**Background**

We are a small workshop that builds show figures to order, one customer at a time, for festivals, museums and schools. Customers in Bali want a storyteller: a small two-legged humanoid robot in Balinese dress that stands on a plinth, plays a recorded story and acts it out. We expect to build three a year. It is a middle-priced product: cost counts, but so do looks and repair on the spot.

**Goals**

- Tell a story with sound, lit eyes and gestures to people within 3 m.
- Raise each arm level, forward and sideways, within 1 s; bend the elbows; turn the head 45° each way.
- Bend the knees, sway, and bow 25° for a moment, with both feet flat. It need not walk.
- Hold a prop of 50 g in each hand.
- Play for 20 minutes on a charge, and recharge within 2 hours while dressed.

**Constraints**

- 400 to 550 mm tall. With arms hanging, it stands within 300 by 300 mm, costume included.
- At most 3 kg.
- No stand or tether. Upright and switched on, it must not tip before it leans 10°.
- Dress: headcloth with two crests, sash, checked overskirt open in front, black underskirt, and a front drape down to the floor. Arms are bare. Skirts and sash come off without dismantling the robot.
- One push on a red control takes the drive from every joint, even if the controller has hung. Pressing any control must not topple the robot.
- Halls reach 35 °C and are humid; a parked car reaches 50 °C.
- Joint drives can be replaced with hand tools, from ordinary hobby stock.
- An attendant stays within reach during shows.

**Design reasoning**

**What the gestures ask of the joints**

I count the joints from the gestures. An arm that rises forward and sideways and bends needs three axes. A leg that bows, crouches and sways over a flat foot needs three pitch axes and two roll axes. With one in the neck, that makes seventeen.

A fixed pedestal under the skirts, with one waist joint, would be cheaper, and nobody would see it. But it can't bend its knees or sway over its feet, so the legs are real.

I load the joints as if the robot weighed 2.5 kg:

- Arm level, with prop, about the shoulder: 9.81 × (0.10 kg × 43 mm + 0.08 × 90 + 0.05 × 156) = 0.19 N m.
- Bow of 25°, about 1.6 kg lying 110 mm above the hips: 1.6 × 9.81 × 0.11 × sin 25° / 2 = 0.36 N m a hip, and with arms and props raised forward, square to the trunk, 0.36 + 0.19 × (cos 25° + sin 25°) = 0.61 N m.
- Crouch with the shins at 17°: 0.95 kg × 9.81 × 64 mm × sin 17° = 0.17 N m a knee.
- Standing on one leg, for comparison: 9.81 × (1.5 kg × 47 mm + 0.48 × 94) = 1.13 N m at one hip roll.

A standard 55 g hobby servo stalls at 1.08 N m on 6 V, turns at 430°/s unloaded, and I allow it 0.36 N m in steady use. That covers gestures and crouch. The bow goes over that but stays under stall, so the controller passes through it and never holds it. One-legged standing exceeds stall, so both feet stay down. Micro servos of about 0.2 N m would fail in the bow. Bus servos would save wiring but cost more and are harder to find in a local shop. One servo type serves all seventeen joints.

**Forks and holders in two-millimetre sheet**

At three robots a year no mould pays. Printed limbs would do for the torque, but they creep under screws in a hot car. I choose 2 mm aluminium 5052-H32, laser cut, bent to a 2 mm inside radius and anodised black. It is too thin for a thread, so no M3 screw is tapped into it; nuts, clinch nuts, tapped bars, spacers, inserts, horns and servo shafts take them.

Two shapes repeat. A holder takes the servo by its ears. A U-shaped fork, 56 mm across and 25 wide, takes the horn on one cheek and a flanged 3 × 8 × 4 bearing on the other, so the servo's shaft isn't a cantilever. Fourteen joints have this. Neck and shoulder pitch hang on the horn alone, because the chest and head leave no far side to hold. With an arm spread level, about 0.2 N m bends the shoulder's output shaft. I expect play there first, so that joint is to be run through repeated shows with a prop before release.

The legs stack up from these pieces: ankle roll at 18.5 mm, ankle pitch at 64, knee at 128, hip pitch at 204, hip roll at 268. A flat plate joins the two thigh servos. At stall its bolt row sees 1,080 N mm / (17.2 × 2² / 6 mm³) = 94 MPa, against a yield of about 190. Lugs on the forks end hip and ankle roll at 17°, metal on metal, just outside the 15° that the controller uses.

The hand is a flat plate and has no grip of its own, so a bought spring clip is screwed to its front, 60 mm from the elbow axis. Each prop gets a 12 mm handle with a neck 10 mm thick and 13 long, which snaps into the clip and can't slide out lengthwise. Only the shoulder's pitch pulls the prop toward the clip's mouth, at stall with no more than 1.08 / 0.140 + 0.05 × 9.81 = 8.2 N. I estimate that the lips let go at 2 × 75 N/mm × 0.4 mm × tan 16° = 17 N.

**Feet that hold it up**

I estimate the centre of mass at 233 mm. A lean of 10° needs 233 × tan 10° = 41 mm of foot on every side of it. The feet are 165 × 65 mm, with rubber pads centred 82 mm ahead of the leg axes and 69 behind. That gives about 19° forward and 16° backward. The heels show behind the hem, so I round them to 30 mm. At a lean of 10° each ankle holds 2.5 × 9.81 × 0.233 × sin 10° / 2 = 0.50 N m, which is under stall.

**A chest that opens under a costume**

Two bent beams and two plates form the trunk frame and carry limbs, head and battery. The box round it, 135 mm wide and high, is 2 mm black acrylic, laser cut. Front and top are cemented into one hood that slides off forward under the head; four screws free it, and four more the rear cover. The loudspeaker sounds through two chevrons in the front.

Switches in the acrylic top would push on a cemented joint. I bend the rear plate's top into a deck instead, and all three controls are pressed downward on it. The red stop lies at x = -53, y = 27.5 mm, and start button and main switch lie on the other shoulder, all over the feet, so a push can't tip the robot as long as its joints hold.

The head, its lid, the battery cradle and a small hood bracket are printed in PETG, which softens near 80 °C. PLA, at about 60, is too close to the car's 50.

**Power and wiring**

A two-cell lithium polymer pack reaches 8.4 V and would need a regulator for over 40 A. Two lithium iron phosphate cells give 6.6 V, which the servos take directly. The pack holds 2 Ah; at an estimated 3 A a story could run 40 minutes, and I count on 30. Seventeen stalled servos draw 17 × 2.5 = 42.5 A, so a 40 A blade fuse protects the wires, and a resettable fuse on each servo cuts off one that stays blocked.

A single FR4 board behind the rear plate carries controller, pulse driver, sound module and the transistors of the servo supply. The stop switch lies in those transistors' gate circuit, so it works without the controller. The charging socket sits high in the back, above the sash.

The leads of knees and ankles run up the inner cheeks under cable ties and bow past the pitch axes. Arm leads hang in a loop and enter through a window in the chest's side, where a tie takes any pull before the plugs do.

**Cloth over moving legs**

Skirts, drape and sash are laser-cut cloth sewn into one garment that opens down the back and holds to the chest with hook-and-loop tape. The underskirt ends 8 mm above the floor, so it clears the 5 mm high feet while the robot stands upright; in a crouch it settles on them. The legs push the skirts aside as they move. The headcloth is glued to the head.

**Building and repairing it**

Waist beam, hip servos and battery cradle come first. Each leg is built aside: spring pins to line up the brackets, then bolts, then the servo's ear screws once the fork has centred it. The legs go on the waist, then rear plate, shoulder beam and board. The pack slides in from the front, and the front plate closes it in. Chest sides, arms, head, hood, rear cover and costume follow. The ordinary screws share one 2 mm key.

**Check against the brief**

- Height: 459 mm, met. Standing area: 240 mm over hanging arms by 222 mm from heel to drape, met.
- Mass: estimated at 2.2 to 2.5 kg, to be weighed.
- Arms level: 90° both ways, met. Time: 90° / 430°/s = 0.21 s unloaded, and the load is under a fifth of stall, so 1 s is met.
- Head: 60° each way, met. Elbows: 60° each way, met once the arm is lifted clear of the hip.
- Prop of 50 g: the arm carries it, at 0.19 of 0.36 N m, and the hand's spring clip holds it, at 8.2 of about 17 N. Met by estimate; the grip is to be tested in the fastest gesture.
- Knee bend: the joint reaches 60°, and the crouch takes 0.17 of 0.36 N m, met. Sway: 2° in the gestures, on roll joints that reach 15°, met. Bow: the hip reaches 30° and takes at most 0.61 N m of the 1.08 at stall, met in passing only.
- Playing time: to be tested. Charge: 2 Ah at 2 A, about an hour, met.
- Lean: 16° at worst by estimate, to be tested.
- Stop: one push opens the gate circuit of all seventeen drives, met. Removable skirts: the garment opens down the back, met.
- Push on the controls: met for the start button, while the servos hold. Missed for the stop and the main switch, since either leaves the robot limp, so that it can topple out of a gesture. Switching it on while the joints are limp is to be tested.
- Heat and damp: materials suit them; to be tested. Sound at 3 m: to be tested.
- Dress, lit eyes, no stand or tether: met. Replaceable drives: stock servos held by M3 screws, met, though the ankles' need their leads extended. Cost: not costed; parts and hours are to be priced before release.

The main weakness is loss of power. The servos have no brakes. Upright, gear drag should hold the robot to a lean of only 2° or so; stopped in a gesture it sinks or topples, and the attendant must catch it. So the robot can't be released until its ten leg joints have light toothed latches that springs close when the power goes, and these have held it when stopped in every gesture. The estimate of 2.5 kg leaves them 0.5 kg in all, so their room in the forks, the mass and the playing time are to be checked with them. The pitch axes have no end stops, and need them: in the legs a stop on each holder for the fork's lugs to meet, at the shoulders a lug and a stop. Hands hang close to the hips and the legs close together, so the controller lifts an arm before its elbow uses its full range, by 50° if sideways, and before a hip roll does, it lifts both arms as far and moves the other leg 8° out of the way. The model doesn't yet have the leg joints' latches.

design.py (build123d, millimetres) builds the pieces and their assembly, and ends with product, the parts list, where each made piece names the folder of its shop programs. Its other words: bodies: what moves as one, the first standing still; joins: how the copies of a body hold; joints: a tree, each at 0 in the pose drawn; after: joints that move first; holds_by: the pair that keeps a setting, or hand, or load; flexible: thin and springy; cables: drawn only; order: each copy with the way it comes from, and how far; show: about six seconds of the product at work; bends: pressed aside as the other moves; yearly: how many are made in a year; spec: the ratings, loads, sizes and flows of such a product; drives: what moves each axis; tools: tool points with their payload. Part 1 of 3:

FILE: design.py
"""Storytelling biped in Balinese costume: 17 servo axes on bent aluminium brackets, an acrylic chest and a printed head.

The robot faces -y; its left hand is at +x.
"""

import math
from collections import defaultdict, namedtuple
from functools import partial

from build123d import *


# M3 fasteners. The sheet is too thin to hold a thread, so every screw ends in a nut, a nut bar, a spacer, an insert or a horn.
M3, M3_PITCH, M3_CLEAR = 3, 0.5, 3.4
BUTTON_HEAD, LOW_HEAD = (5.7, 1.65), (6, 0.8)  # ISO 7380, for one 2 mm key throughout; between a holder and its servo
HEX_AF, NUT_H = 5.5, 2.4  # ISO 4032
CLINCH_D, CLINCH_SHANK, CLINCH_BODY = 4.2, 0.9, (6.3, 1.5)  # self-clinching nuts and standoffs
NUT_BAR, NUT_BAR_L = 6, 16  # square aluminium bar
INSERT_D, INSERT_L = 4, 4  # heat-set inserts
DOWEL_D, DOWEL_WALL, DOWEL_AT = 2, 0.4, 8.5  # ISO 8752 spring pins, which clock the brackets that are bolted base to base

# Standard-size servo, MG996R pattern; heights from the bottom of the case
SERVO_L, SERVO_W, SERVO_H = 40.4, 20, 36.6
SERVO_OUT = 10  # output axis from the middle of the case
EAR_SPAN, EAR_Z, EAR_T, EAR_HOLE = 53.6, 26.6, 2.5, 4.2
EAR_HOLES = [(x, y) for x in (-24, 24) for y in (-5, 5)]  # from the middle of the case
COLLAR_Z, LEAD_Z = 39, 4
BOOT_L, BOOT_W, BOOT_H = 3, 5, 2.6  # rubber boot of the lead, which stands out of the case
SPLINE_D, SPLINE_ROOT, SPLINE_TEETH, SPLINE_Z = 5.9, 5.4, 25, 42.9
HORN_D, HORN_T, HORN_PCD = 20, 2.5, 14  # tapped through, as sold
HORN_Z = SPLINE_Z + HORN_T
HORN_HOLES = [(HORN_PCD / 2, 0), (-HORN_PCD / 2, 0), (0, HORN_PCD / 2), (0, -HORN_PCD / 2)]

# Pivot opposite each horn: flanged ball bearing F693ZZ on a self-clinching standoff
BEARING_D, BEARING_W, FLANGE_D, FLANGE_T = 8, 4, 9.5, 0.9
SEAT_D, SEAT_LEAD_IN = 7.99, 0.3  # N7, a light press; the flange and the screw through the inner ring hold the bearing
PIVOT_L = 4

# Brackets
T, BEND_R = 2, 2  # aluminium sheet
BEND = T + BEND_R  # from a flange's outer face to the flat
U_SPAN, U_WIDTH = 56, 25
U_LEG, U_ARM = 32, 24.5  # from the axis to the outer face of the base
CHEEK_Z = U_SPAN / 2
CHEEK_HOLE, CHEEK_HOLE_AT = 9, 16  # lightens the leg brackets
ROLL_STOP, LUG_X, LUG_R = 17, 13.5, 2.5  # so many degrees either way, a lug on the leg bracket meets the waist beam or the foot, with the leg's leads 4 clear of the trunk
MID_Z = HORN_Z + T - CHEEK_Z  # height on the servo of the middle of its U bracket
SHOULDER_DROP, SHOULDER_CLOCK = 18, 45  # roll axis under the pitch axis; turn of the horns' holes in the slanted bracket
HOLDER_L, HOLDER_W, HOLDER_SEAT = 54.4, 25.5, 41
HOLDER_BACK_L, HOLDER_TAPER = 43, (11, 21)  # between these heights the side widens from the back to the ear tabs
HOLDER_SIDE, HOLDER_BACK = 13.5, 3.5  # outer faces, from the servo's middle plane and from its bottom
HOLDER_X = SERVO_OUT + HORN_PCD / 2
PLATE_HOLES = [(x, z) for x in (-HOLDER_X, HOLDER_X) for z in (MID_Z, MID_Z - HORN_PCD)]  # in the holder's side, for flat plates
WAIST_HOLES = [(-HOLDER_X, MID_Z), (HOLDER_X, MID_Z), (0, MID_Z - HORN_PCD / 2)]  # in the beams, a socket must pass the flanges
SHELF_HOLES = [(-SERVO_OUT, MID_Z - HORN_PCD / 2), (SERVO_OUT, MID_Z - HORN_PCD / 2), (SERVO_OUT - HORN_PCD / 2, MID_Z)]
ANKLE_HOLES = [(HOLDER_X, MID_Z), (SERVO_OUT - HORN_PCD / 2, MID_Z), (SERVO_OUT, MID_Z - HORN_PCD / 2)]  # three of the horn's circle
ANKLE_DOWELS = [(SERVO_OUT, MID_Z), (SERVO_OUT + DOWEL_AT, MID_Z - DOWEL_AT)]
LEG_DOWELS = [(0, 0), *[(s * DOWEL_AT, t * DOWEL_AT) for s in (-1, 1) for t in (-1, 1)]]  # in the leg bracket's base; two are used
BACK_HOLES = [(-HOLDER_X, y) for y in (-5, 5)]  # in the holder's back, for the L bracket
L_END, L_FOOT, L_UPRIGHT, L_WIDTH = 37.5, 23.5, 17, 20  # outer face of the foot from the roll axis; legs and width
ELBOW_HOLES = (7, 15)  # in the elbow bracket's base, from its middle
ELBOW_DOWELS = [(sum(ELBOW_HOLES) / 2, s * 6.5) for s in (-1, 1)]  # along and across that base
HAND_W, HAND_STRAIGHT, HAND_TIP = 24, 54, 86  # lengths from the elbow axis
PROP_NECK, CLIP_T, CLIP_L, CLIP_MOUTH = 10, 0.5, 12, 8.8  # spring clip on the hand, for the neck of a prop's handle
CLIP_AXIS, CLIP_AT = 7.5, 60  # the neck's height over the hand, clear of the clip's screw; the clip's middle from the elbow axis

# Legs
HIP_X, THIGH = 47, 76  # under the skirts
FOOT_W, FOOT_X, TOE_Y, FOOT_R = 65, 63.5, -88, 8
FOOT_L, HEEL_R, HEEL_PAD = 165, 30, (12, 8)  # round heels behind the hem, so that it tips backward only at 16 degrees; their pads, from the middle and the end
FOOT_HOLE, FOOT_HOLE_PITCH, FOOT_HOLE_Y = 16, 26, -72
FOOT_ROWS = (0, 1, 2, 4.5)  # of holes, from the toe
PAD_D, PAD_H, PAD_INSET = 10, 3, 6  # rubber feet
ANKLE_ROLL_Z = PAD_H + T + HOLDER_SIDE
ANKLE_Z = ANKLE_ROLL_Z + U_LEG + HOLDER_SIDE
KNEE_Z = ANKLE_Z + 2 * U_LEG
HIP_Z = KNEE_Z + THIGH
HIP_ROLL_Z = HIP_Z + 2 * U_LEG

# Chest box: sides and rear cover are screwed on one by one; front and top are one hood, which slides off forward under the head
PANEL = 2
CHEST_W, CHEST_H, CHEST_TOP, CHEST_FRONT, CHEST_BACK = 135, 135, 386, -42, 48
CHEST_BOTTOM, CHEST_IN = CHEST_TOP - CHEST_H, CHEST_W / 2 - PANEL
CHEVRONS = [(36, 333, 22, 12), (25, 312, 14, 10)]  # half width, height of the point, rise of the wings, depth
PANEL_PLAY, HOOD_SLOT = 0.3, 5  # between the panels; length of the holes for the hood's screws
FRONT_SCREWS, TOP_SCREWS = [(s * 22, 274) for s in (-1, 1)], [(s * 36, 40) for s in (-1, 1)]  # under the sash and behind the head
HOOD_BRACKET = (16, 4)  # section of the tongue under the waist that carries the bosses of the front screws
RIB, RIB_X = 20, 22  # in the hood's corner
NECK_GAP, NECK_GAP_Y = 40, -12  # open to the back, for the neck's horn and the eye wires
HIP_GAP = (66, 9)  # in the sides' lower edge, clear of the hips at their stops
ARM_SLOT, ARM_SLOT_SIZE = (32, 324), (22, 13)  # y and z of the way for the arm's leads and the controller's USB plug
ARM_TIE = (30, 307)  # y and z of the tie that keeps a pull on those leads off their plugs
EYE_WIRE_R = 17  # the eye wires pass behind the neck

# Arms
SHOULDER_Z = 362
SHOULDER_X = CHEST_IN - EAR_Z - EAR_T + MID_Z  # the pitch servo's ears lie level with the inside of the box
ARM_X = SHOULDER_X + CHEEK_Z - T + U_ARM
ROLL_Z = SHOULDER_Z - SHOULDER_DROP
ELBOW_Z = ROLL_Z - L_END - U_ARM

# Trunk frame: two channels joined by two plates
WAIST_Z, SHELF_Z = HIP_ROLL_Z + HOLDER_SIDE, SHOULDER_Z - HOLDER_SIDE  # outer faces of the webs
FRAME_FRONT, FRAME_BACK, FRAME_W = -34, 14, 123
FRAME_Y = (FRAME_FRONT + FRAME_BACK) / 2
LIP, LIP_HOLE, LIP_GAPS, END_LIP = 14, 8.5, (63, 48), 32  # flange height, its holes, the gaps in the front and rear flanges, width of the end flanges
FRAME_ROWS = (WAIST_Z + LIP_HOLE, SHELF_Z - LIP_HOLE)
FRAME_Z = sum(FRAME_ROWS) / 2
HIP_BOLTS = [(s * (HIP_X - SERVO_OUT) + x, MID_Z - z) for s in (-1, 1) for x, z in WAIST_HOLES]
BOARD_POST_X, COVER_POST_X, SIDE_SCREW_Y = 46, 56, (FRAME_Y - 10, FRAME_Y + 10)
DECK_Z, DECK_W = CHEST_TOP - PANEL - CLINCH_BODY[1], 2 * CHEST_IN - 1  # the rear plate's top, which carries the switches, and on two clinch nuts the chest's top
DECK_FRONT, DECK_BACK = FRAME_BACK + BEND + 0.5, CHEST_BACK - PANEL - PANEL_PLAY
UPRIGHT_X, UPRIGHT_W, WELL_X = 28, 16, 41.5  # its two legs; beyond WELL_X the chest's top leaves the switches free
WIRE_WAY, REAR_WINDOW = (34, 34), (44, 30)  # in the rear plate: inner edge and height of the way on each side; the window between them
NECK_POST, BOARD_POST, COVER_POST, STUD, POST_DEPTH = 20, 6, 30, 6, 6  # hexagon standoffs
NECK_Z = SHELF_Z + NECK_POST - EAR_Z  # bottom of the neck servo

# Electrics
SPEAKER_Z, SPEAKER_CUT, SPEAKER_PITCH, SPEAKER_T = 321, 37, 33, 0.8
BATTERY, FOAM = (80, 25, 35), 2  # 70 cm3 for 13.2 Wh: 58 of pouch cells, the rest board and wrap. Its faces stand free, so it may swell
BATTERY_X, BATTERY_Y, BATTERY_Z = -6, -2, WAIST_Z + LIP + 1.6  # on edge behind the loudspeaker, just above the waist beam's flanges, over which it slides in from the front
BATTERY_LEADS = (3, 10.5)  # leave its right end: so far behind its middle and above its underside
CRADLE_Z, CRADLE_WALL, CRADLE_DECK, CRADLE_RIM, CRADLE_PLAY = WAIST_Z + T, 2, 3, 3, 1  # the battery holder stands on the waist beam's web
CRADLE_FRONT, CRADLE_BACK = BATTERY_Y - BATTERY[1] / 2, FRAME_BACK - BEND - 0.5
CRADLE_PITCH, CRADLE_SCREWS = 14, [(0, -9), (0, 4)]  # of the ribs under its deck; its screws hold the hood's bracket too
STRAP_W, STRAP_T, STRAP_X = 10, 1, [BATTERY_X + s * 1.5 * CRADLE_PITCH for s in (-1, 1)]  # two straps round the pack and that deck
LEAD_D, POWER_D, SIGNAL_D = 1.3, 4.5, 1  # flat three-core servo lead, by its thickness; 4 mm2 silicone wire and 0.25 mm2 wire
TIE_W, TIE_T, TIE_OUT, ELBOW_TIE = 2.5, 0.9, 23, 17  # cable ties, and their distance from a leg bracket's axis and from the elbow's
XT60, XT60_PITCH, XT60_NOSE = (15.5, 8.2, 16), 7.2, 7.5  # each half of the battery's connector, with its grip
FUSE_HOLDER, FUSE_WIRE = (24, 11, 26), POWER_D / 2 + 2.1  # its wire runs so far above its foot
TROUGH_Y, TROUGH_FLOOR, TROUGH_H, TROUGH_PLAY = -23.5, 3, 12, 0.25  # fuse and connector are tied into a trough of the battery holder, in front of the pack
XT60_AT = (5, TROUGH_Y, CRADLE_Z + TROUGH_FLOOR + XT60[0] / 2)  # where its halves meet; it lies on edge, the red wire above the black
FUSE_AT = (-32, TROUGH_Y, XT60_AT[2] + XT60_PITCH / 2)  # in the pack's red wire, ahead of the connector
POWER_TIE, TIE_GROOVE = (3.6, 1.1), 1.4  # section of the releasable ties; depth of their way under the trough
FUSE_TIE_X, POWER_TIE_X = -27, [XT60_AT[0] + s * 7 for s in (-1, 1)]
POWER_PADS, POWER_HOLE = (-42, 3), 3.2  # where the supply's wires are soldered into the board, from its back
JACK_X, JACK_Z, JACK_TAB = 12, 369, (16, 20.5)  # the charger's socket, in a tab that is bent down from the switches' deck
JACK_D, JACK_FLANGE, JACK_THREAD, JACK_DEPTH, JACK_TAGS = 8, (10, 2), 9, 18, (-2.5, 2.5)
BOARD_W, BOARD_H, BOARD_T = 100, 58, 1.6
BOARD_HOLES = [(s * BOARD_POST_X, z - FRAME_Z) for s in (-1, 1) for z in FRAME_ROWS]
PIN_PITCH, HEADER_PITCH, HEADER_Y, HEADER_H, PLUG_H = 2.54, 4, -23, 2.5, 14
LEG_AXES, ARM_AXES = ["hip pitch", "knee", "ankle pitch", "ankle roll", "hip roll"], ["shoulder pitch", "shoulder roll", "elbow"]
CHANNELS = [f"left {axis}" for axis in (LEG_AXES + ARM_AXES)[::-1]] + ["neck"] + [f"right {axis}" for axis in LEG_AXES + ARM_AXES]
HEADER_X = {axis: (k - len(CHANNELS) // 2) * HEADER_PITCH for k, axis in enumerate(CHANNELS)}
SOCKETS = {"start": (-36, 25), "main switch": (-22, 25), "charger": (-JACK_X, 25), "left eye": (3, 25), "right eye": (13, 25), "servo stop": (32, 25), "loudspeaker": (44, -9)}
SOCKET, SOCKET_PITCH, SOCKET_PLUG_H = (7.4, 5.75, 7), 2.5, 9.8  # JST XH, two poles
PLUG_GRIP = 0.02  # by which a plug's contacts spring
SWITCH_X, BUTTON_Y = 53, 37.5  # all are pressed downward, over the feet: the stop on the right shoulder, main switch and start button on the left
BUTTON_D, BUTTON_TRAVEL, BUTTON_DEPTH, BUTTON_TAGS = 12, 1.5, 23, (-2.5, 2.5)
Rocker = namedtuple("Rocker", "side y rim cut depth tabs tab tilt")
ROCKERS = {"main switch": Rocker(1, 25, (15, 10.5, 1.5), (13.5, 8.5), 10.5, (0, 5), (2.8, 6), 11),
           "servo stop": Rocker(-1, 27.5, (21, 15, 2), (19.2, 13), 12.5, (0, 7), (4.8, 7.5), 10)}

# Head
HEAD_W, HEAD_FRONT, HEAD_BACK, HEAD_R, HEAD_WALL = 70, -28, 38, 13, 2
HEAD_Z = NECK_Z + HORN_Z
HEAD_HEIGHT, CHIN, CROWN_H = 36, 10, 5
HEAD_Y = (HEAD_FRONT + HEAD_BACK) / 2
EYE_X, EYE_Z, EYE_D, EYE_SET = 6, 412, 5, 6  # the lamps' flanges lie EYE_SET behind the face
CROWN_SCREW_X, CROWN_SCREW, PAN_HEAD = 30, (2.9, 9.5), (5.6, 2.4)

CLOTH, BRAID, TAPE = 0.5, 1, (100, 20, 2)
SKIRT_TOP, SKIRT_APEX, WAIST_HALF, OPENING = 242, 1530, 77.5, 0.3  # all of it opens down the back
SASH_TOP, SASH_BOTTOM, SASH_R = 280, 233, 11
SASH_FRONT, SASH_BACK, TAPE_Z = CHEST_FRONT - TAPE[2], CHEST_BACK + TAPE[2], 261
SARONG_HEM, TRIM_TOP, KAMEN_HEM = 39, 54, 8  # the kamen ends just above the feet and doesn't lie on them
FRINGE, FRINGE_PITCH, FRINGE_GAP = 10, 4, 1.5
PICOT, HEM_W = 3, 4  # height of the loops along both edges of the sash; width of the stitched hem down the sarong's front edges
SARONG_PLANS = {"left": [(15, -43.3, 0), (68, -43.3, 6), (WAIST_HALF, -22, 22), (WAIST_HALF, 33, 18), (63, 49.3, 14), (39, 45, 14), (19, 49.3, 14), (OPENING, 45, 0)],
                "right": [(-OPENING, 45, 0), (-19, 49.3, 14), (-36, 45, 14), (-55, 49.3, 14), (-WAIST_HALF, 25, 22), (-WAIST_HALF, -22, 22), (-57, -43.3, 22), (-15, -43.3, 0)]}
SARONG_GAP = [(-22, 250), (-25, 183), (-32, 121), (-42, 85), (-54, 62), (-64, 25), (59, 25), (54, 64), (66, 80), (69, 126), (63, 154), (51, 186), (42, 250)]  # x, z
KAMEN_SIDE = [(55, -42.6, 12), (WAIST_HALF - CLOTH, -20.5, 22), (WAIST_HALF - CLOTH, 23.5, 22), (55, 43.5, 22), (OPENING, 43.5, 0)]
KAMEN_PLAN = [*[(-x, y, r) for x, y, r in KAMEN_SIDE[::-1]], (-38, -37, 8), (-27, -42.6, 6), (-18, -36, 5), (-9, -42.6, 5), (-2, -36.5, 4), (6, -42.6, 4),
              (14, -36.5, 4), (31, -42.6, 5), (41, -36, 5), *KAMEN_SIDE]
DRAPE_FALL = [(SASH_FRONT, SKIRT_TOP, 0), (SASH_FRONT, 222, 40), (-54, 160, 60), (-53, 110, 60), (-60, 40, 40), (-70, CLOTH, 14), (-146, CLOTH, 0)]  # y, z, radius
DRAPE_FRONT = [(8, SKIRT_TOP), (7, 200), (-6, 86), (-21, 16), (-24, 0), (29, 0), (29, 8), (36, 30), (37, 92), (35, SKIRT_TOP)]  # x, z
DRAPE_FLOOR = [(-30, -40), (-25, -76), (-17, -92), (16, -145), (35, -134), (28, -104), (29, -72), (44, -60), (44, -40)]  # x, y
BAND_BOTTOM, BAND_TOP, BAND_SLACK = (419, 404), (424, 436), 10  # front and back; right and left; how far it stands off behind the left temple
FANS = {"left": ((11, 410), [(-5, 426), (-9, 446), (-4, 456), (8, 459), (22, 456), (33, 447), (38, 434), (10, 430)]),  # where the pleats meet; outline
        "right": ((-24, 399), [(-42, 421), (-49, 429), (-43, 437), (-35, 443), (-27, 446), (-17, 444), (-9, 438), (-6, 426)])}
PLEAT, PLEAT_RISE = 24, 0.07  # degrees from pleat to pleat; height of a pleat over its distance from where they meet

POSE = {"neck": 5, "left shoulder roll": 9, "left elbow": 4, "right shoulder pitch": -8, "right elbow": 12}

LOW, HIGH = (Align.CENTER, Align.CENTER, Align.MIN), (Align.CENTER, Align.CENTER, Align.MAX)


# ---------------------------------------------------------------- brackets


def channel(span, height):
    """Section of a U in sheet: the outer face of its base on v = 0, its legs toward +v."""
    with BuildSketch() as section:
        for inset, radius, mode in ((0, BEND, Mode.ADD), (T, BEND_R, Mode.SUBTRACT)):
            with Locations((0, height)):
                RectangleRounded(span - 2 * inset, 2 * (height - inset), radius, mode=mode)
        Rectangle(span, height, align=(Align.CENTER, Align.MIN), mode=Mode.INTERSECT)
    return section.sketch


def holes(plane, points, diameter, depth):
    """Holes that run from the plane into the piece that is being built."""
    with BuildSketch(plane) as circles:
        with Locations(*points):
            Circle(diameter / 2)
    extrude(circles.sketch, amount=-depth, mode=Mode.SUBTRACT)


def u_bracket(height, base_holes, drop=0, clock=0, lugs=False):
    """Fork about the z axis, its base toward +y and drop along +x. Either cheek takes the horn or the bearing."""
    base, radius = Plane((drop, height, 0), x_dir=(1, 0, 0), z_dir=(0, 1, 0)), U_WIDTH / 2
    with BuildPart() as bracket:
        with BuildSketch(Plane((0, height, 0), x_dir=(0, 0, 1), z_dir=(1, 0, 0))):
            add(channel(U_SPAN, height + U_WIDTH))
        extrude(amount=U_WIDTH + drop, both=True)
        with BuildSketch():
            sides = [(drop + radius, height - (9 if drop else BEND + 1)), (drop - radius, height - BEND - 1)]
            turns = [math.atan2(y, x) + way * math.acos(radius / math.hypot(x, y)) for (x, y), way in zip(sides, (-1, 1))]
            ends = [(radius * math.cos(turn), radius * math.sin(turn)) for turn in turns]
            Polygon(ends[0], sides[0], (drop + radius, height), (drop - radius, height), sides[1], ends[1], align=None)
            Circle(radius)
            if lugs:
                stop = math.radians(ROLL_STOP)
                with Locations((0, (LUG_X * math.sin(stop) + LUG_R - HOLDER_SIDE) / math.cos(stop))):
                    SlotCenterToCenter(2 * LUG_X, 2 * LUG_R)
        extrude(amount=U_SPAN, both=True, mode=Mode.INTERSECT)
        cheek = Plane.XY.offset(CHEEK_Z).rotated((0, 0, clock))
        holes(cheek, [(0, 0)], SEAT_D, U_SPAN)  # seat of the F693ZZ bearing
        seats = [edge for edge in bracket.edges().filter_by(GeomType.CIRCLE) if abs(2 * edge.radius - SEAT_D) < 1e-3 and abs(edge.arc_center.Z) > CHEEK_Z - 1]
        chamfer(seats, SEAT_LEAD_IN)
        holes(cheek, HORN_HOLES, M3_CLEAR, U_SPAN)  # 25T disc horn, four M3 on a 14 circle
        for points, diameter in base_holes:
            holes(base.rotated((0, clock, 0)), points, diameter, T)
    return bracket.part


HORN_FACE = [([(0, 0)], 7), (HORN_HOLES, M3_CLEAR)]


def make_leg_bracket():
    with BuildPart() as bracket:
        add(u_bracket(U_LEG, [(HORN_HOLES, M3_CLEAR), (LEG_DOWELS, DOWEL_D)], lugs=True))
        holes(Plane.XY.offset(CHEEK_Z), [(0, CHEEK_HOLE_AT)], CHEEK_HOLE, U_SPAN)
    return bracket.part


def make_shoulder_bracket():
    return u_bracket(U_ARM, HORN_FACE, SHOULDER_DROP, SHOULDER_CLOCK)


def make_elbow_bracket():
    return u_bracket(U_ARM, [([(0, s * z) for s in (-1, 1) for z in ELBOW_HOLES], M3_CLEAR), ([(x, s * z) for s in (-1, 1) for z, x in ELBOW_DOWELS], DOWEL_D)])


def make_servo_holder():
    """The servo's bottom lies on z = 0 and its middle on x = 0, either way round; the side plate is at -y."""
    side = Plane.XZ.offset(HOLDER_SIDE)
    with BuildPart() as holder:
        with BuildSketch(Plane((0, -HOLDER_SIDE, (EAR_Z - HOLDER_BACK) / 2), x_dir=(0, 0, 1), z_dir=(-1, 0, 0))):
            add(channel(EAR_Z + HOLDER_BACK, HOLDER_W))
        extrude(amount=HOLDER_L / 2, both=True)
        with BuildSketch(side):  # the back is cut short for the lead; the seat between the ear tabs takes a 40.4 x 20 case
            Polygon((HOLDER_BACK_L / 2, -HOLDER_BACK), (HOLDER_L / 2, -HOLDER_BACK), (HOLDER_L / 2, HOLDER_TAPER[1]), (HOLDER_BACK_L / 2, HOLDER_TAPER[0]), align=None)
            mirror(about=Plane.YZ)
            with Locations((0, EAR_Z)):
                Rectangle(HOLDER_SEAT, 2 * BEND)
        extrude(amount=-HOLDER_W, mode=Mode.SUBTRACT)
        corners = holder.edges().filter_by(Axis.Z).group_by(Axis.Y)[-1]
        fillet([edge for edge in corners if edge.center().Z < 0], 5)
        corners = holder.edges().filter_by(Axis.Z).group_by(Axis.Y)[-1]
        fillet([edge for edge in corners if edge.center().Z > 0], 2)
        holes(Plane.XY.offset(EAR_Z), EAR_HOLES, M3_CLEAR, T)  # standard servo ears, 48 x 10
        holes(side, {*PLATE_HOLES, *WAIST_HOLES, *[(s * x, z) for s in (-1, 1) for x, z in ANKLE_HOLES]}, M3_CLEAR, T)
        holes(side, [(s * x, z) for s in (-1, 1) for x, z in ANKLE_DOWELS], DOWEL_D, T)
        back = Plane.XY.offset(T - HOLDER_BACK)
        holes(back, [(-SERVO_OUT, 0), (SERVO_OUT, 0)], CLINCH_D, T)  # M3 self-clinching standoff
        holes(back, [(s * x, y) for s in (-1, 1) for x, y in BACK_HOLES], M3_CLEAR, T)
    return holder.part


def make_nut_bar():
    """Takes both screws of a servo's ear, since the case leaves no room for a spanner."""
    with BuildPart() as bar:
        Box(NUT_BAR, NUT_BAR_L, NUT_BAR, align=HIGH)
        holes(Plane.XY, [(0, y) for _, y in EAR_HOLES[:2]], M3, NUT_BAR)
    return bar.part


def make_l_bracket():
    """Joins the elbow bracket to the back of the upper arm's holder, about that servo's axis and bottom."""
    back = -HOLDER_BACK - T
    with BuildPart() as bracket:
        with BuildSketch(Plane((L_UPRIGHT - L_END, 0, back), x_dir=(1, 0, 0), z_dir=(0, -1, 0))):
            add(channel(2 * L_UPRIGHT, L_FOOT))
            Rectangle(L_UPRIGHT, L_FOOT, align=Align.MIN, mode=Mode.SUBTRACT)
        extrude(amount=L_WIDTH / 2, both=True)
        fillet(bracket.edges().filter_by(Axis.X).group_by(Axis.Z)[-1] + bracket.edges().filter_by(Axis.Z).group_by(Axis.X)[-1], 2)
        holes(Plane.XY.offset(back + T), [(x - SERVO_OUT, y) for x, y in BACK_HOLES], M3_CLEAR, T)
        holes(Plane.YZ.offset(T - L_END), [(0, MID_Z - z) for z in ELBOW_HOLES], M3_CLEAR, T)
        holes(Plane.YZ.offset(T - L_END), [(y, MID_Z - z) for z, y in ELBOW_DOWELS], DOWEL_D, T)
    return bracket.part


def make_hand():
    """Pointed plate on the far ear of the elbow servo; the elbow axis is at the origin."""
    root, half, ear = -SERVO_OUT - HOLDER_SEAT / 2, HAND_W / 2, [(x - SERVO_OUT, y) for x, y in EAR_HOLES if x < 0]
    with BuildPart() as hand:
        with BuildSketch() as outline:
            with BuildLine():
                Polyline((-HAND_STRAIGHT, half), (root, half), (root, -half), (-HAND_STRAIGHT, -half))
                for s in (-1, 1):
                    TangentArc((-HAND_STRAIGHT, s * half), (-HAND_TIP, 0), tangent=(-1, 0))
            make_face()
            fillet(outline.vertices().group_by(Axis.X)[0] + outline.vertices().group_by(Axis.X)[-1], 1.5)
            with Locations((root, 0)):
                SlotOverall(13, 2.2, mode=Mode.SUBTRACT)  # for the rib on the ear
        extrude(amount=T)
        holes(Plane.XY.offset(T), [*ear, (-CLIP_AT, 0)], M3_CLEAR, T)
    return hand.part


def make_thigh_plate():
    """Joins the hip and knee holders."""
    with BuildPart() as plate:
        with BuildSketch():
            RectangleRounded(THIGH + U_WIDTH - 1, U_WIDTH - 1, 4)
            with GridLocations(THIGH - 2 * SERVO_OUT, 0, 2, 1):
                SlotOverall(22, 10, mode=Mode.SUBTRACT)
                with GridLocations(2 * HOLDER_X, HORN_PCD, 2, 2):
                    Circle(M3_CLEAR / 2, mode=Mode.SUBTRACT)
        extrude(amount=T)
    return plate.part


def make_foot():
    """The left foot, under its ankle at the origin; turned over it is the right one."""
    with BuildPart() as foot:
        with BuildSketch() as sole:
            with Locations((FOOT_X - HIP_X, TOE_Y + FOOT_L / 2)):
                Rectangle(FOOT_W, FOOT_L)
            fillet(sole.vertices().group_by(Axis.Y)[0], FOOT_R)
            fillet(sole.vertices().group_by(Axis.Y)[-1], HEEL_R)
            with Locations(*[(FOOT_X - HIP_X, FOOT_HOLE_Y + row * FOOT_HOLE_PITCH) for row in FOOT_ROWS]):
                with GridLocations(FOOT_HOLE_PITCH, 0, 2, 1):
                    Circle(FOOT_HOLE / 2, mode=Mode.SUBTRACT)
        extrude(amount=T)
        holes(Plane.XY.offset(T), [(SERVO_OUT + x, MID_Z - z) for x, z in PLATE_HOLES], CLINCH_D, T)
    return foot.part


# ---------------------------------------------------------------- trunk frame


def beam():
    """Tray across the chest, the outer face of its web on z = 0: two flanges on each long side for the chest plates, one at each end for the box."""
    depth = FRAME_BACK - FRAME_FRONT
    with BuildPart() as tray:
        with BuildSketch(Plane.YZ):
            with Locations((FRAME_Y, 0)):
                add(channel(depth, LIP))
        extrude(amount=CHEST_IN - BEND - 1, both=True)
        for y, gap in zip((FRAME_FRONT, FRAME_BACK), LIP_GAPS):
            with Locations((0, y, 0)):
                Box(gap, 2 * BEND, LIP, align=LOW, mode=Mode.SUBTRACT)
        with BuildSketch(Plane.XZ.offset(-FRAME_Y)):
            add(channel(2 * CHEST_IN, LIP))
        extrude(amount=END_LIP / 2, both=True)
        holes(Plane.XZ.offset(-FRAME_FRONT), [(s * BOARD_POST_X, LIP_HOLE) for s in (-1, 1)], CLINCH_D, depth)
        holes(Plane.XZ.offset(T - FRAME_BACK), [(s * COVER_POST_X, LIP_HOLE) for s in (-1, 1)], CLINCH_D, T)
        holes(Plane.YZ.offset(CHEST_IN), [(y, LIP_HOLE) for y in SIDE_SCREW_Y], CLINCH_D, 2 * CHEST_IN)
    return tray.part


def make_waist_beam():
    with BuildPart() as waist:
        add(beam())
        with BuildSketch():
            with Locations((0, -16)):
                with GridLocations(2 * HIP_X, 0, 2, 1):
                    SlotOverall(20, 14)
        extrude(amount=T, mode=Mode.SUBTRACT)
        web = Plane.XY.offset(T)
        holes(web, HIP_BOLTS, M3_CLEAR, T)
        holes(web, CRADLE_SCREWS, M3_CLEAR, T)
    return waist.part


def make_shoulder_beam():
    """Lies web up: the shoulder holders and the neck's posts stand on its outer face."""
    with BuildPart() as shelf:
        add(beam())
        with BuildSketch():
            with Locations((0, -SERVO_OUT)):
                RectangleRounded(SERVO_W + 8, EAR_SPAN + 5.4, 2)  # tongues for the posts
        extrude(amount=T)
        with BuildSketch():
            with Locations((0, -SERVO_OUT)):
                RectangleRounded(SERVO_W + 1, HOLDER_SEAT, 1)  # for the neck servo's case
            with Locations((0, SERVO_L / 2 - SERVO_OUT)):
                Trapezoid(BOOT_W + 0.6, BOOT_L + 0.6, 77, align=(Align.CENTER, Align.MIN))  # its boot
                SlotOverall(2 * BOOT_L + 7, BOOT_W - 1, rotation=90)  # and its lead, bent up as it goes in
        extrude(amount=T, mode=Mode.SUBTRACT)
        web = Plane.XY.offset(T)
        holes(web, [(y, x - SERVO_OUT) for x, y in EAR_HOLES], M3_CLEAR, T)
        holes(web, [(s * (SHOULDER_X - MID_Z + z), x - SERVO_OUT) for s in (-1, 1) for x, z in SHELF_HOLES], M3_CLEAR, T)
    return shelf.part


def make_front_plate():
    with BuildPart() as plate:
        with BuildSketch():
            RectangleRounded(2 * BOARD_POST_X + 10, SHELF_Z - WAIST_Z - 2 * T - 1, 3)
            with GridLocations(70, 0, 2, 1):
                RectangleRounded(22, 38, 5, mode=Mode.SUBTRACT)
            with Locations((0, SHELF_Z - FRAME_Z)):
                RectangleRounded(20, 2 * STUD + 1, 1.5, mode=Mode.SUBTRACT)  # clears the nuts of the neck's posts
        extrude(amount=T)
        face, middle = Plane.XY.offset(T), SPEAKER_Z - FRAME_Z
        holes(face, [(0, middle)], SPEAKER_CUT, T)  # 40 mm loudspeaker
        holes(face, [(s * SPEAKER_PITCH / 2, middle + t * SPEAKER_PITCH / 2) for s in (-1, 1) for t in (-1, 1)], M3_CLEAR, T)
        holes(face, BOARD_HOLES, M3_CLEAR, T)
    return plate.part


def make_rear_plate():
    """Carries the board; its top is bent back as a deck for the switches and the charger's socket, so that no cover takes their push."""
    height, top = SHELF_Z - WAIST_Z - 2 * T - 1, DECK_Z - FRAME_Z
    deck = Plane((0, top, -FRAME_BACK), x_dir=(-1, 0, 0), z_dir=(0, 1, 0))  # has the robot's x and y
    tab = Plane((-JACK_X, 0, DECK_BACK - FRAME_BACK), x_dir=(0, 1, 0), z_dir=(-1, 0, 0))
    with BuildPart() as plate:
        with BuildSketch():
            RectangleRounded(FRAME_W, height, 3)
            with GridLocations(FRAME_W, 0, 2, 1):
                RectangleRounded(FRAME_W - 2 * WIRE_WAY[0], WIRE_WAY[1], 5, mode=Mode.SUBTRACT)
            with Locations((0, height / 2)):
                RectangleRounded(2 * UPRIGHT_X - UPRIGHT_W, 19, 4, mode=Mode.SUBTRACT)
            with Locations((0, -4)):
                RectangleRounded(*REAR_WINDOW, 5, mode=Mode.SUBTRACT)
        extrude(amount=T)
        with BuildSketch(Plane.YZ.offset(-UPRIGHT_X), Plane.YZ.offset(UPRIGHT_X)):
            add(channel(2 * top, BEND + T))
            with Locations((height / 2, 0)):
                Rectangle(top, BEND + T, align=Align.MIN, mode=Mode.INTERSECT)
        extrude(amount=UPRIGHT_W / 2, both=True)
        with BuildSketch(deck):
            with Locations((0, DECK_FRONT)):
                RectangleRounded(DECK_W, DECK_BACK - DECK_FRONT, 2, align=(Align.CENTER, Align.MIN))
                RectangleRounded(2 * UPRIGHT_X - UPRIGHT_W, 14, 4, mode=Mode.SUBTRACT)  # for the eye wires
            for rocker in ROCKERS.values():
                with Locations((rocker.side * SWITCH_X, rocker.y)):
                    Rectangle(rocker.cut[0] + 0.2, rocker.cut[1], mode=Mode.SUBTRACT)  # 0.2 longer in a panel over 1.5
            with Locations((JACK_X, DECK_BACK)):
                Rectangle(JACK_TAB[0] + 2 * T, 2 * (BEND + 1), mode=Mode.SUBTRACT)  # relief of the tab's bend
        extrude(amount=-T)
        with BuildSketch(tab):
            add(channel(2 * top, BEND + T))
            with Locations((top - JACK_TAB[1], 0)):
                Rectangle(JACK_TAB[1], BEND + T, align=Align.MIN, mode=Mode.INTERSECT)
        extrude(amount=JACK_TAB[0] / 2, both=True)
        fillet([edge for edge in plate.edges().filter_by(Axis.Z) if edge.center().Z > BEND and abs(edge.center().Y - top + JACK_TAB[1]) < 0.01], 2)
        holes(Plane.XY.offset(DECK_BACK - FRAME_BACK), [(-JACK_X, JACK_Z - FRAME_Z)], JACK_D + 0.2, T)
        holes(deck, [(SWITCH_X, BUTTON_Y)], BUTTON_D + 0.2, T)
        holes(deck, TOP_SCREWS, CLINCH_D, T)
        holes(Plane.XY.offset(T), [*BOARD_HOLES, *[(s * COVER_POST_X, z - FRAME_Z) for s in (-1, 1) for z in FRAME_ROWS]], M3_CLEAR, T)
    return plate.part


def make_battery_holder():
    """Cradle on the waist beam: a ribbed deck for the pack, which the straps go round, and in front of it a trough for fuse and connector. About the robot's own origin."""
    length, top, width = BATTERY[0] + 2 * (CRADLE_PLAY + CRADLE_WALL), BATTERY_Z - FOAM, FUSE_HOLDER[1]
    floor, left, rim = Plane.XY.offset(CRADLE_Z), BATTERY_X - length / 2, BATTERY_Z + CRADLE_RIM - CRADLE_Z
    with BuildPart() as holder:
        with BuildSketch(Plane.YZ.offset(left)):
            Polygon((TROUGH_Y, CRADLE_Z), (CRADLE_BACK, CRADLE_Z), (CRADLE_BACK, CRADLE_Z + rim), (CRADLE_FRONT, CRADLE_Z + rim),
                    (CRADLE_FRONT, CRADLE_Z + TROUGH_FLOOR), (TROUGH_Y, CRADLE_Z + TROUGH_FLOOR), align=None)
        extrude(amount=length)
        with BuildSketch(Plane.XZ):
            with Locations((BATTERY_X, top)):
                Rectangle(length - 2 * CRADLE_WALL, rim, align=(Align.CENTER, Align.MIN))
            with Locations((BATTERY_X, CRADLE_Z)):
                with GridLocations(CRADLE_PITCH, 0, 6, 1):  # between the ribs
                    Rectangle(CRADLE_PITCH - CRADLE_WALL, top - CRADLE_DECK - CRADLE_Z, align=(Align.CENTER, Align.MIN))
        extrude(amount=BATTERY[1], both=True, mode=Mode.SUBTRACT)
        with BuildSketch(floor):  # between two ribs it is solid, for the inserts
            with Locations((BATTERY_X + CRADLE_PITCH / 2, CRADLE_FRONT)):
                Rectangle(CRADLE_PITCH, CRADLE_BACK - CRADLE_FRONT, align=(Align.CENTER, Align.MIN))
        extrude(amount=top - CRADLE_Z)
        with BuildSketch(floor):  # the pack is pushed in against this stop
            with Locations((BATTERY_X, CRADLE_BACK)):
                Rectangle(2 * CRADLE_PITCH + CRADLE_WALL, FRAME_BACK - 0.5 - CRADLE_BACK, align=(Align.CENTER, Align.MIN))
        extrude(amount=rim)
        with Locations((BATTERY_X, BATTERY_Y, top)):
            Box(BATTERY[0], BATTERY[1] + 2 * CRADLE_PLAY, rim, align=LOW, mode=Mode.SUBTRACT)
        with BuildSketch(floor):
            with Locations((left, TROUGH_Y)):
                Rectangle(length, width, align=(Align.MIN, Align.CENTER))
        extrude(amount=TROUGH_FLOOR)
        with BuildSketch(floor):
            start, end = FUSE_AT[0] - FUSE_HOLDER[2] / 2 - CRADLE_WALL, XT60_AT[0] + XT60[2] + CRADLE_WALL
            with Locations((start, TROUGH_Y)):
                Rectangle(end - start, width, align=(Align.MIN, Align.CENTER))
        extrude(amount=TROUGH_H)
        play = 2 * TROUGH_PLAY
        for at, under, plan in ((XT60_AT, XT60[0] / 2, (2 * XT60[2] + play, XT60[1] + play)),  # XT60, mated
                                (FUSE_AT, FUSE_WIRE, (FUSE_HOLDER[2] + play, width + play)),
                                (XT60_AT, (XT60_PITCH + POWER_D + play) / 2, (2 * length, POWER_D + play))):  # the black wire passes under the fuse
            with Locations((*at[:2], at[2] - under)):
                Box(*plan, TROUGH_H, align=LOW, mode=Mode.SUBTRACT)
        with Locations(*[(x, TROUGH_Y, CRADLE_Z) for x in (FUSE_TIE_X, *POWER_TIE_X)]):
            Box(POWER_TIE[0] + 1, width + play, TIE_GROOVE, align=LOW, mode=Mode.SUBTRACT)
        for x, y in HIP_BOLTS:  # room for the hip holders' nuts; where it is open to the back, its roof slopes
            near, far, roof = y - HEX_AF / 2 - 1.5, y + HEX_AF / 2 + 1.5, CRADLE_Z + 2 * NUT_H
            with BuildSketch(Plane.YZ.offset(x)):
                ceiling = [(far, roof), (near, roof)] if far < CRADLE_BACK else [(far, roof + NUT_H + 1), (CRADLE_BACK, roof + NUT_H + 1), (near, CRADLE_Z + NUT_H)]
                Polygon((near, CRADLE_Z), (far, CRADLE_Z), *ceiling, align=None)
            extrude(amount=HEX_AF / 2 + 2.5, both=True, mode=Mode.SUBTRACT)
        holes(floor.offset(INSERT_L + 2), CRADLE_SCREWS, INSERT_D, INSERT_L + 2)
    return holder.part


def make_hood_bracket():
    """Under the waist beam, between the hip servos; its two bosses take the screws of the chest's front. About the robot's own origin."""
    front, boss, (boss_x, boss_z), (width, thick) = CHEST_FRONT + PANEL, INSERT_D + 5, FRONT_SCREWS[1], HOOD_BRACKET
    with BuildPart() as bracket:
        with BuildSketch(Plane.XY.offset(WAIST_Z)) as plan:
            with Locations((0, front)):
                Rectangle(width, CRADLE_BACK - front, align=(Align.CENTER, Align.MIN))
                Rectangle(2 * boss_x + boss, 2 * INSERT_L, align=(Align.CENTER, Align.MIN))  # this bar leaves the hip servos' screws free
            fillet([corner for corner in plan.vertices() if abs(corner.X) < width and corner.Y > front + 1], 3)
        extrude(amount=-thick)
        with BuildSketch(Plane.XZ.offset(-front)):
            with Locations((0, WAIST_Z)):
                with GridLocations(2 * boss_x, 0, 2, 1):
                    Rectangle(boss, WAIST_Z - boss_z + boss / 2, align=(Align.CENTER, Align.MAX))
        extrude(amount=-2 * INSERT_L)
        holes(Plane.XY.offset(WAIST_Z), CRADLE_SCREWS, M3_CLEAR, thick)
        holes(Plane.XZ.offset(-front), FRONT_SCREWS, INSERT_D, INSERT_L + 2)
    return bracket.part


def make_controller_board():
    with BuildPart() as board:
        with BuildSketch():
            RectangleRounded(BOARD_W, BOARD_H, 2)
        extrude(amount=BOARD_T)
        holes(Plane.XY.offset(BOARD_T), BOARD_HOLES, 3.2, BOARD_T)
        holes(Plane.XY.offset(BOARD_T), [(POWER_PADS[0] + s * XT60_PITCH / 2, POWER_PADS[1]) for s in (-1, 1)], POWER_HOLE, BOARD_T)
    return board.part


# ---------------------------------------------------------------- chest box: panels lie flat, with the robot's heights along y


def make_chest_front():
    with BuildPart() as panel:
        with BuildSketch():
            with Locations((0, CHEST_TOP - CHEST_H / 2)):
                Rectangle(CHEST_W, CHEST_H)
            for half, point, rise, depth in CHEVRONS:  # the emblem, through which the loudspeaker sounds
                Polygon((0, point), (half, point + rise), (half, point + rise + depth), (0, point + depth), (-half, point + rise + depth), (-half, point + rise), align=None, mode=Mode.SUBTRACT)
            with Locations(*FRONT_SCREWS):
                SlotOverall(HOOD_SLOT, M3_CLEAR, rotation=90, mode=Mode.SUBTRACT)
        extrude(amount=PANEL)
    return panel.part


def make_chest_side():
    with BuildPart() as panel:
        with BuildSketch():
            with Locations((CHEST_FRONT + PANEL, CHEST_BOTTOM)):
                Rectangle(CHEST_BACK - CHEST_FRONT - PANEL, CHEST_H - PANEL, align=Align.MIN)
            with Locations((DECK_FRONT, CHEST_TOP - PANEL)):
                Rectangle(CHEST_BACK - DECK_FRONT, PANEL, align=Align.MIN)  # rim of the switches' well
            with Locations((0, CHEST_BOTTOM)):
                RectangleRounded(HIP_GAP[0], 2 * HIP_GAP[1], 4, mode=Mode.SUBTRACT)
            with Locations((-SERVO_OUT, SHOULDER_Z)):
                RectangleRounded(EAR_SPAN + 2, SERVO_W + 2, 1, mode=Mode.SUBTRACT)  # goes over the shoulder servo's ears
            with Locations(ARM_SLOT):
                RectangleRounded(*ARM_SLOT_SIZE, 3, mode=Mode.SUBTRACT)
            with Locations(ARM_TIE):
                with GridLocations(U_WIDTH + PANEL, 0, 2, 1):
                    SlotOverall(TIE_W + 2.5, PANEL, rotation=90, mode=Mode.SUBTRACT)
        extrude(amount=PANEL)
        holes(Plane.XY.offset(PANEL), [(y, z) for y in SIDE_SCREW_Y for z in FRAME_ROWS], M3_CLEAR, PANEL)
    return panel.part


def make_chest_top():
    front = CHEST_FRONT + PANEL
    with BuildPart() as panel:
        with BuildSketch():
            with Locations((0, front)):
                Rectangle(CHEST_W, DECK_BACK - front, align=(Align.CENTER, Align.MIN))
            with Locations(*[(s * CHEST_W / 2, DECK_FRONT - PANEL_PLAY) for s in (-1, 1)]):
                RectangleRounded(CHEST_W - 2 * WELL_X, CHEST_BACK, 2, align=(Align.CENTER, Align.MIN), mode=Mode.SUBTRACT)  # wells of the switches
            with Locations((0, NECK_GAP_Y)):
                RectangleRounded(NECK_GAP, 2 * CHEST_BACK, HORN_D / 2, align=(Align.CENTER, Align.MIN), mode=Mode.SUBTRACT)
            with Locations(*TOP_SCREWS):
                SlotOverall(HOOD_SLOT, M3_CLEAR, rotation=90, mode=Mode.SUBTRACT)
        extrude(amount=PANEL)
    return panel.part


def make_hood_rib():
    """Cemented into the corner between the chest's front and top."""
    with BuildPart() as rib:
        with BuildSketch() as outline:
            Rectangle(RIB, RIB, align=Align.MIN)
            chamfer(outline.vertices().sort_by_distance((RIB, RIB))[0], RIB - 2 * PANEL)
            chamfer(outline.vertices().sort_by_distance((0, 0))[0], 1)
        extrude(amount=PANEL / 2, both=True)
    return rib.part


def make_rear_cover():
    """Carries nothing, and its upper edge lies behind the switches' deck."""
    with BuildPart() as cover:
        with BuildSketch():
            with Locations((0, CHEST_BOTTOM)):
                RectangleRounded(2 * (CHEST_IN - PANEL_PLAY), CHEST_H, 1, align=(Align.CENTER, Align.MIN))
            with Locations((0, FRAME_Z + 4)):
                with GridLocations(44, 8, 2, 5):
                    SlotOverall(36, 3, mode=Mode.SUBTRACT)  # vents
        extrude(amount=PANEL)
        holes(Plane.XY.offset(PANEL), [(s * COVER_POST_X, z) for s in (-1, 1) for z in FRAME_ROWS], M3_CLEAR, PANEL)
        holes(Plane.XY.offset(PANEL), [(-JACK_X, JACK_Z)], JACK_FLANGE[0] + 1.5, PANEL)  # passes over the charger's socket
    return cover.part


def make_battery_pad():
    """Cushions the pack on its holder's deck, and keeps it from sliding."""
    with BuildPart() as pad:
        with BuildSketch():
            RectangleRounded(BATTERY[0], CRADLE_BACK - CRADLE_FRONT, 3)
        extrude(amount=FOAM)
    return pad.part


# ---------------------------------------------------------------- head: the neck axis is z, the horn's face z = 0


def head_plan(inset=0):
    with BuildSketch() as plan:
        with Locations((0, HEAD_Y)):
            RectangleRounded(HEAD_W - 2 * inset, HEAD_BACK - HEAD_FRONT - 2 * inset, HEAD_R - inset)
    return plan.sketch


def skull(inset):
    """The head's outside, or the room in it: straight temples over a rounded jaw."""
    with BuildPart() as solid:
        with BuildSketch(Plane.XY.offset(inset)):
            add(head_plan(inset))
        extrude(amount=HEAD_HEIGHT)
        jaw = CHIN - 0.6 * inset
        chamfer(solid.edges().group_by(Axis.Z)[0], jaw)
        fillet([edge for edge in solid.edges() if abs(edge.center().Z - inset - jaw) < 0.01], HEAD_R - inset - 1)
    return solid.part


def make_head():
    eye = EYE_Z - HEAD_Z
    with BuildPart() as head:
        add(skull(0))
        add(skull(HEAD_WALL), mode=Mode.SUBTRACT)
        with BuildSketch(Plane.YZ):  # ledge for the eye lamps' flanges
            Polygon((HEAD_FRONT + 1, eye - 10), (HEAD_FRONT + EYE_SET, eye - 4), (HEAD_FRONT + EYE_SET, eye + 5), (HEAD_FRONT + 1, eye + 5), align=None)
        extrude(amount=EYE_X + EYE_D, both=True)
        with BuildSketch(Plane.XZ.offset(-HEAD_Y)):  # bosses for the crown
            inner, outer = CROWN_SCREW_X - 3.5, HEAD_W / 2 - 1
            Polygon((outer, HEAD_HEIGHT - 20), (outer, HEAD_HEIGHT), (inner, HEAD_HEIGHT), (inner, HEAD_HEIGHT - 11), align=None)
            mirror(about=Plane.YZ)
        extrude(amount=3.5, both=True)
        holes(Plane.XY.offset(HEAD_HEIGHT), [(s * CROWN_SCREW_X, HEAD_Y) for s in (-1, 1)], 2.3, 9)
        holes(Plane.XZ.offset(-HEAD_FRONT), [(s * EYE_X, eye) for s in (-1, 1)], EYE_D + 0.2, EYE_SET)
        floor = Plane.XY.offset(HEAD_WALL)
        for points, diameter in (*HORN_FACE, ([(0, EYE_WIRE_R)], 8)):
            holes(floor, points, diameter, HEAD_WALL)
    return head.part


def make_crown():
    """Lid of the head, under the headcloth."""
    screws = [(s * CROWN_SCREW_X, HEAD_Y) for s in (-1, 1)]
    with BuildPart() as crown:
        with BuildSketch():
            add(head_plan())
        extrude(amount=CROWN_H)
        fillet(crown.edges().group_by(Axis.Z)[-1], CROWN_H - 1)
        holes(Plane.XY.offset(CROWN_H), screws, 3.2, CROWN_H)
        holes(Plane.XY.offset(CROWN_H), screws, 6.2, CROWN_H - HEAD_WALL)
    return crown.part


# ---------------------------------------------------------------- costume: each cloth is cut flat and lies in soft folds, about the robot's own origin


def folded(creases, thick, lift=0):
    """Cloth that runs from crease to crease (start, end, radius), flat between them; its outer face lies lift above them."""
    lines = [(Vector(start), Vector(end)) for start, end, _ in creases]
    normals = [(after[0] - start).cross(end - start).normalized() for (start, end), after in zip(lines, lines[1:])]
    seams, solids = [lines[0]], []
    for (start, end), (*_, radius), before, after in zip(lines[1:], creases[1:], normals, normals[1:]):
        along, turn, spin = (end - start).normalized(), before.get_angle(after), before.cross(after).normalized()
        reach = radius * math.tan(math.radians(turn / 2))
        seams += [(start + shift, end + shift) for shift in (along.cross(before) * -reach, along.cross(after) * reach)]
        a, b = seams[-2]
        section = Face(Wire.make_polygon([a + before * lift, b + before * lift, b + before * (lift - thick), a + before * (lift - thick)]))
        solids.append(Solid.revolve(section, turn, Axis(a - before * radius * spin.dot(along), spin)))
    for (a, b), (c, d), normal in zip(seams[::2], [*seams[1::2], lines[-1]], normals):
        solids.append(Solid.extrude(Face(Wire.make_polygon([point + normal * lift for point in (a, b, d, c)])), normal * -thick))
    return solids


def flare(z):
    return (SKIRT_APEX - z) / (SKIRT_APEX - SKIRT_TOP)


def skirt(plan, thick, bottom, top, lift=0, gap=None):
    with BuildPart() as cloth:
        add(folded([(*[(x * flare(z), y * flare(z), z) for z in (bottom - 10, top + 10)], radius) for x, y, radius in plan], thick, lift))
        with Locations((0, 0, bottom)):
            Box(4 * WAIST_HALF, 4 * WAIST_HALF, top - bottom, align=LOW, mode=Mode.INTERSECT)
        if gap:
            with BuildSketch(Plane.XZ):
                Polygon(*gap, align=None)
            extrude(amount=WAIST_HALF, mode=Mode.SUBTRACT)
    return cloth.part


def make_kamen():
    """The black underskirt, pleated in front; its ends meet at the back."""
    return skirt(KAMEN_PLAN, CLOTH, KAMEN_HEM, SKIRT_TOP)


def make_left_sarong():
    """Half of the checked overskirt, which is open in front."""
    return skirt(SARONG_PLANS["left"], CLOTH, SARONG_HEM, SKIRT_TOP, gap=SARONG_GAP)


def make_right_sarong():
    return skirt(SARONG_PLANS["right"], CLOTH, SARONG_HEM, SKIRT_TOP, gap=SARONG_GAP)


def fringe(cloth, end, height):
    """The gaps that part the lower (0) or upper (-1) edge of a cloth into strips."""
    edges = [edge for edge in cloth.edges().group_by(Axis.Z, tol_digits=2)[end] if edge.length > 3 * CLOTH]
    rim = Wire.combine(edges).sort_by(SortBy.LENGTH)[-1]
    count = round(rim.length / FRINGE_PITCH)
    with BuildPart() as gaps:
        with Locations(*[Plane(rim @ (k / count), x_dir=rim % (k / count), z_dir=(0, 0, 1)) for k in range(1, count)]):
            Box(FRINGE_GAP, FRINGE_PITCH, 2 * height)
    return gaps.part

def hem(plan):
    """Stitched down the sarong's front edge, from the sash to the border."""
    with BuildPart() as facing:
        add(skirt(plan, CLOTH, TRIM_TOP, SASH_BOTTOM, lift=CLOTH, gap=SARONG_GAP))
        with BuildSketch(Plane.XZ):
            Polygon(*[(x + math.copysign(HEM_W, x), z) for x, z in SARONG_GAP], align=None)
        extrude(amount=WAIST_HALF, mode=Mode.INTERSECT)
    return facing.part


def make_left_hem():
    return hem(SARONG_PLANS["left"])


def make_right_hem():
    return hem(SARONG_PLANS["right"])


def braid(plan):
    """Woven border on the sarong's hem, with its fringe."""
    with BuildPart() as border:
        add(skirt(plan, CLOTH, SARONG_HEM - FRINGE, TRIM_TOP, lift=CLOTH, gap=SARONG_GAP))
        add(fringe(border.part, 0, FRINGE), mode=Mode.SUBTRACT)
    return border.part


def make_left_braid():
    return braid(SARONG_PLANS["left"])


def make_right_braid():
    return braid(SARONG_PLANS["right"])


def make_sash():
    """Wraps the foot of the chest box, with a row of picots along each edge; its ends meet at the back."""
    half = [(OPENING, SASH_BACK, 0), (WAIST_HALF, SASH_BACK, SASH_R), (WAIST_HALF, SASH_FRONT, SASH_R)]
    plan = [*[(-x, y, radius) for x, y, radius in half], *half[::-1]]
    with BuildPart() as sash:
        add(folded([(*[(x * flare(z), y, z) for z in (SASH_BOTTOM - 10, SASH_TOP + 10)], radius) for x, y, radius in plan], BRAID, BRAID))
        with Locations((0, 0, SASH_BOTTOM)):
            Box(4 * WAIST_HALF, 4 * WAIST_HALF, SASH_TOP - SASH_BOTTOM, align=LOW, mode=Mode.INTERSECT)
        for end in (0, -1):
            add(fringe(sash.part, end, PICOT), mode=Mode.SUBTRACT)
    return sash.part


def make_drape():
    """Falls from the sash to the floor, where its point lies in front of the feet."""
    with BuildPart() as drape:
        add(folded([((WAIST_HALF, y, z), (-WAIST_HALF, y, z), radius) for y, z, radius in DRAPE_FALL[::-1]], CLOTH))
        with BuildSketch(Plane.XZ):
            Polygon(*DRAPE_FRONT, align=None)
        extrude(amount=-DRAPE_FALL[-1][0], mode=Mode.INTERSECT)
        with BuildSketch():
            Polygon(*DRAPE_FLOOR, align=None)
        extrude(amount=SKIRT_TOP, mode=Mode.INTERSECT)
    return drape.part


def make_headband():
    """The black band of the headcloth: low over the nape, high over the left brow."""
    half, wide = HEAD_W / 2, HEAD_W / 2 + BAND_SLACK + 2
    plan = [(-OPENING, HEAD_BACK, 0), (-half, HEAD_BACK, HEAD_R), (-half, HEAD_FRONT, HEAD_R), (half, HEAD_FRONT, HEAD_R), (half + BAND_SLACK, HEAD_BACK, HEAD_R / 2), (OPENING, HEAD_BACK, 0)]
    with BuildPart() as band:
        add(folded([((x, y, HEAD_Z), (x, y, BAND_TOP[1] + 5), radius) for x, y, radius in plan], BRAID, BRAID))
        with BuildSketch(Plane.YZ):
            Polygon((HEAD_FRONT - 2, BAND_BOTTOM[0]), (HEAD_BACK + 2, BAND_BOTTOM[1]), (HEAD_BACK + 2, BAND_TOP[1]), (HEAD_FRONT - 2, BAND_TOP[1]), align=None)
        extrude(amount=wide, both=True, mode=Mode.INTERSECT)
        with BuildSketch(Plane.XZ):
            Polygon((-half - 2, HEAD_Z), (wide, HEAD_Z), (wide, BAND_TOP[1]), (half - HEAD_R - 2, BAND_TOP[1] - 2), (-half - 2, BAND_TOP[0]), align=None)
        extrude(amount=HEAD_W, both=True, mode=Mode.INTERSECT)
    return band.part


def fan(centre, outline):
    """Pleated crest of the headcloth, sewn to the brow of the band between its pleats."""
    creases, face = [], HEAD_FRONT - BRAID - CLOTH
    for k in range(-8, 9):
        turn, rise = math.radians((k + 0.5) * PLEAT / 3), PLEAT_RISE * (k % 3 == 1)
        creases.append((*[(centre[0] + r * math.sin(turn), face - r * rise, centre[1] + r * math.cos(turn)) for r in (16, 60)], 1.2))
    with BuildPart() as crest:
        add(folded(creases, CLOTH))
        with BuildSketch(Plane.XZ):
            Polygon(*outline, align=None)
        extrude(amount=HEAD_W, mode=Mode.INTERSECT)
    return crest.part


def make_left_crest():
    return fan(*FANS["left"])


def make_right_crest():
    return fan(*FANS["right"])


# ---------------------------------------------------------------- bought pieces


def spline(play=0):
    with BuildSketch() as teeth:
        turns = [math.pi * k / SPLINE_TEETH for k in range(2 * SPLINE_TEETH)]
        radii = [((SPLINE_ROOT, SPLINE_D)[k % 2] + play) / 2 for k in range(2 * SPLINE_TEETH)]
        Polygon(*[(r * math.cos(turn), r * math.sin(turn)) for r, turn in zip(radii, turns)], align=None)
    return teeth.sketch


def make_servo_case():
    """Bottom, middle and gear cover round the motor, four spur stages, two ball bearings, potentiometer and board."""
    far, near = -SERVO_OUT - SERVO_L / 2, SERVO_L / 2 - SERVO_OUT
    with BuildPart() as case:
        with BuildSketch(Plane.XZ):
            Polygon((far, 0), (near, 0), (near, SERVO_H - 2), (near - 2, SERVO_H), (-11, SERVO_H), (far, SERVO_H - 4), align=None)
        extrude(amount=SERVO_W / 2, both=True)
        fillet(case.edges().filter_by(Axis.Z), 1)
        with BuildSketch(Plane.XZ):  # the label's platform, over the gears
            Polygon((far + 3, SERVO_H - 4), (-10, SERVO_H - 4), (-10, SERVO_H), (far + 5, SERVO_H), align=None)
        extrude(amount=SERVO_W / 2 - 1.5, both=True)
        with Locations((-19, 0, SERVO_H)):
            Box(11, 15.5, 0.6, mode=Mode.SUBTRACT)
        with Locations((0, 0, SERVO_H)):
            Cone(7.5, 5.5, COLLAR_Z - SERVO_H, align=LOW)
        for z in (4 - 0.3, EAR_Z - 3):  # seams of the three mouldings
            with BuildSketch(Plane.XY.offset(z)):
                with Locations((-SERVO_OUT, 0)):
                    Rectangle(SERVO_L + 1, SERVO_W + 1)
                    Rectangle(SERVO_L - 0.7, SERVO_W - 0.7, mode=Mode.SUBTRACT)
            extrude(amount=0.3, mode=Mode.SUBTRACT)
        with BuildSketch(Plane.XY.offset(EAR_Z)):
            with Locations((-SERVO_OUT, 0)):
                RectangleRounded(EAR_SPAN, SERVO_W - 1, 1)
                with Locations(*EAR_HOLES):
                    Circle(EAR_HOLE / 2, mode=Mode.SUBTRACT)
                with Locations(*[(math.copysign(EAR_SPAN / 2, x), y) for x, y in EAR_HOLES]):
                    Rectangle(4, 2.2, mode=Mode.SUBTRACT)
        extrude(amount=EAR_T)
        with Locations((-SERVO_OUT, 0, EAR_Z + EAR_T)):
            Box(EAR_SPAN - 4, 1.4, 1, align=LOW)  # ribs on the ears
        with BuildSketch(Plane.XY.offset(LEAD_Z)):  # the lead's boot
            Polygon((near - 1, -BOOT_W / 2), (near + BOOT_L, 0.5 - BOOT_W / 2), (near + BOOT_L, BOOT_W / 2 - 0.5), (near - 1, BOOT_W / 2), align=None)
        extrude(amount=BOOT_H / 2, both=True)
        holes(Plane.XY.offset(COLLAR_Z), [(0, 0)], SPLINE_D + 0.1, 6)
    return case.part


def make_servo_output():
    with BuildPart() as output:
        with Locations((0, 0, COLLAR_Z)):
            Cylinder(SPLINE_D / 2, 6, align=HIGH)
        with BuildSketch(Plane.XY.offset(COLLAR_Z)):
            add(spline())
        extrude(amount=SPLINE_Z - COLLAR_Z)
        holes(Plane.XY.offset(SPLINE_Z), [(0, 0)], M3, 7)
    return output.part


def make_horn():
    with BuildPart() as horn:
        with Locations((0, 0, SPLINE_Z)):
            Cylinder(HORN_D / 2, HORN_T, align=LOW)
            Cylinder(4.5, SPLINE_Z - COLLAR_Z - 0.5, align=HIGH)
        with BuildSketch(Plane.XY.offset(SPLINE_Z)):
            add(spline(0.02))
        extrude(amount=COLLAR_Z - SPLINE_Z, mode=Mode.SUBTRACT)
        holes(Plane.XY.offset(HORN_Z), HORN_HOLES, M3, HORN_T)
        holes(Plane.XY.offset(HORN_Z), [(0, 0)], M3 + 0.2, HORN_T)
    return horn.part
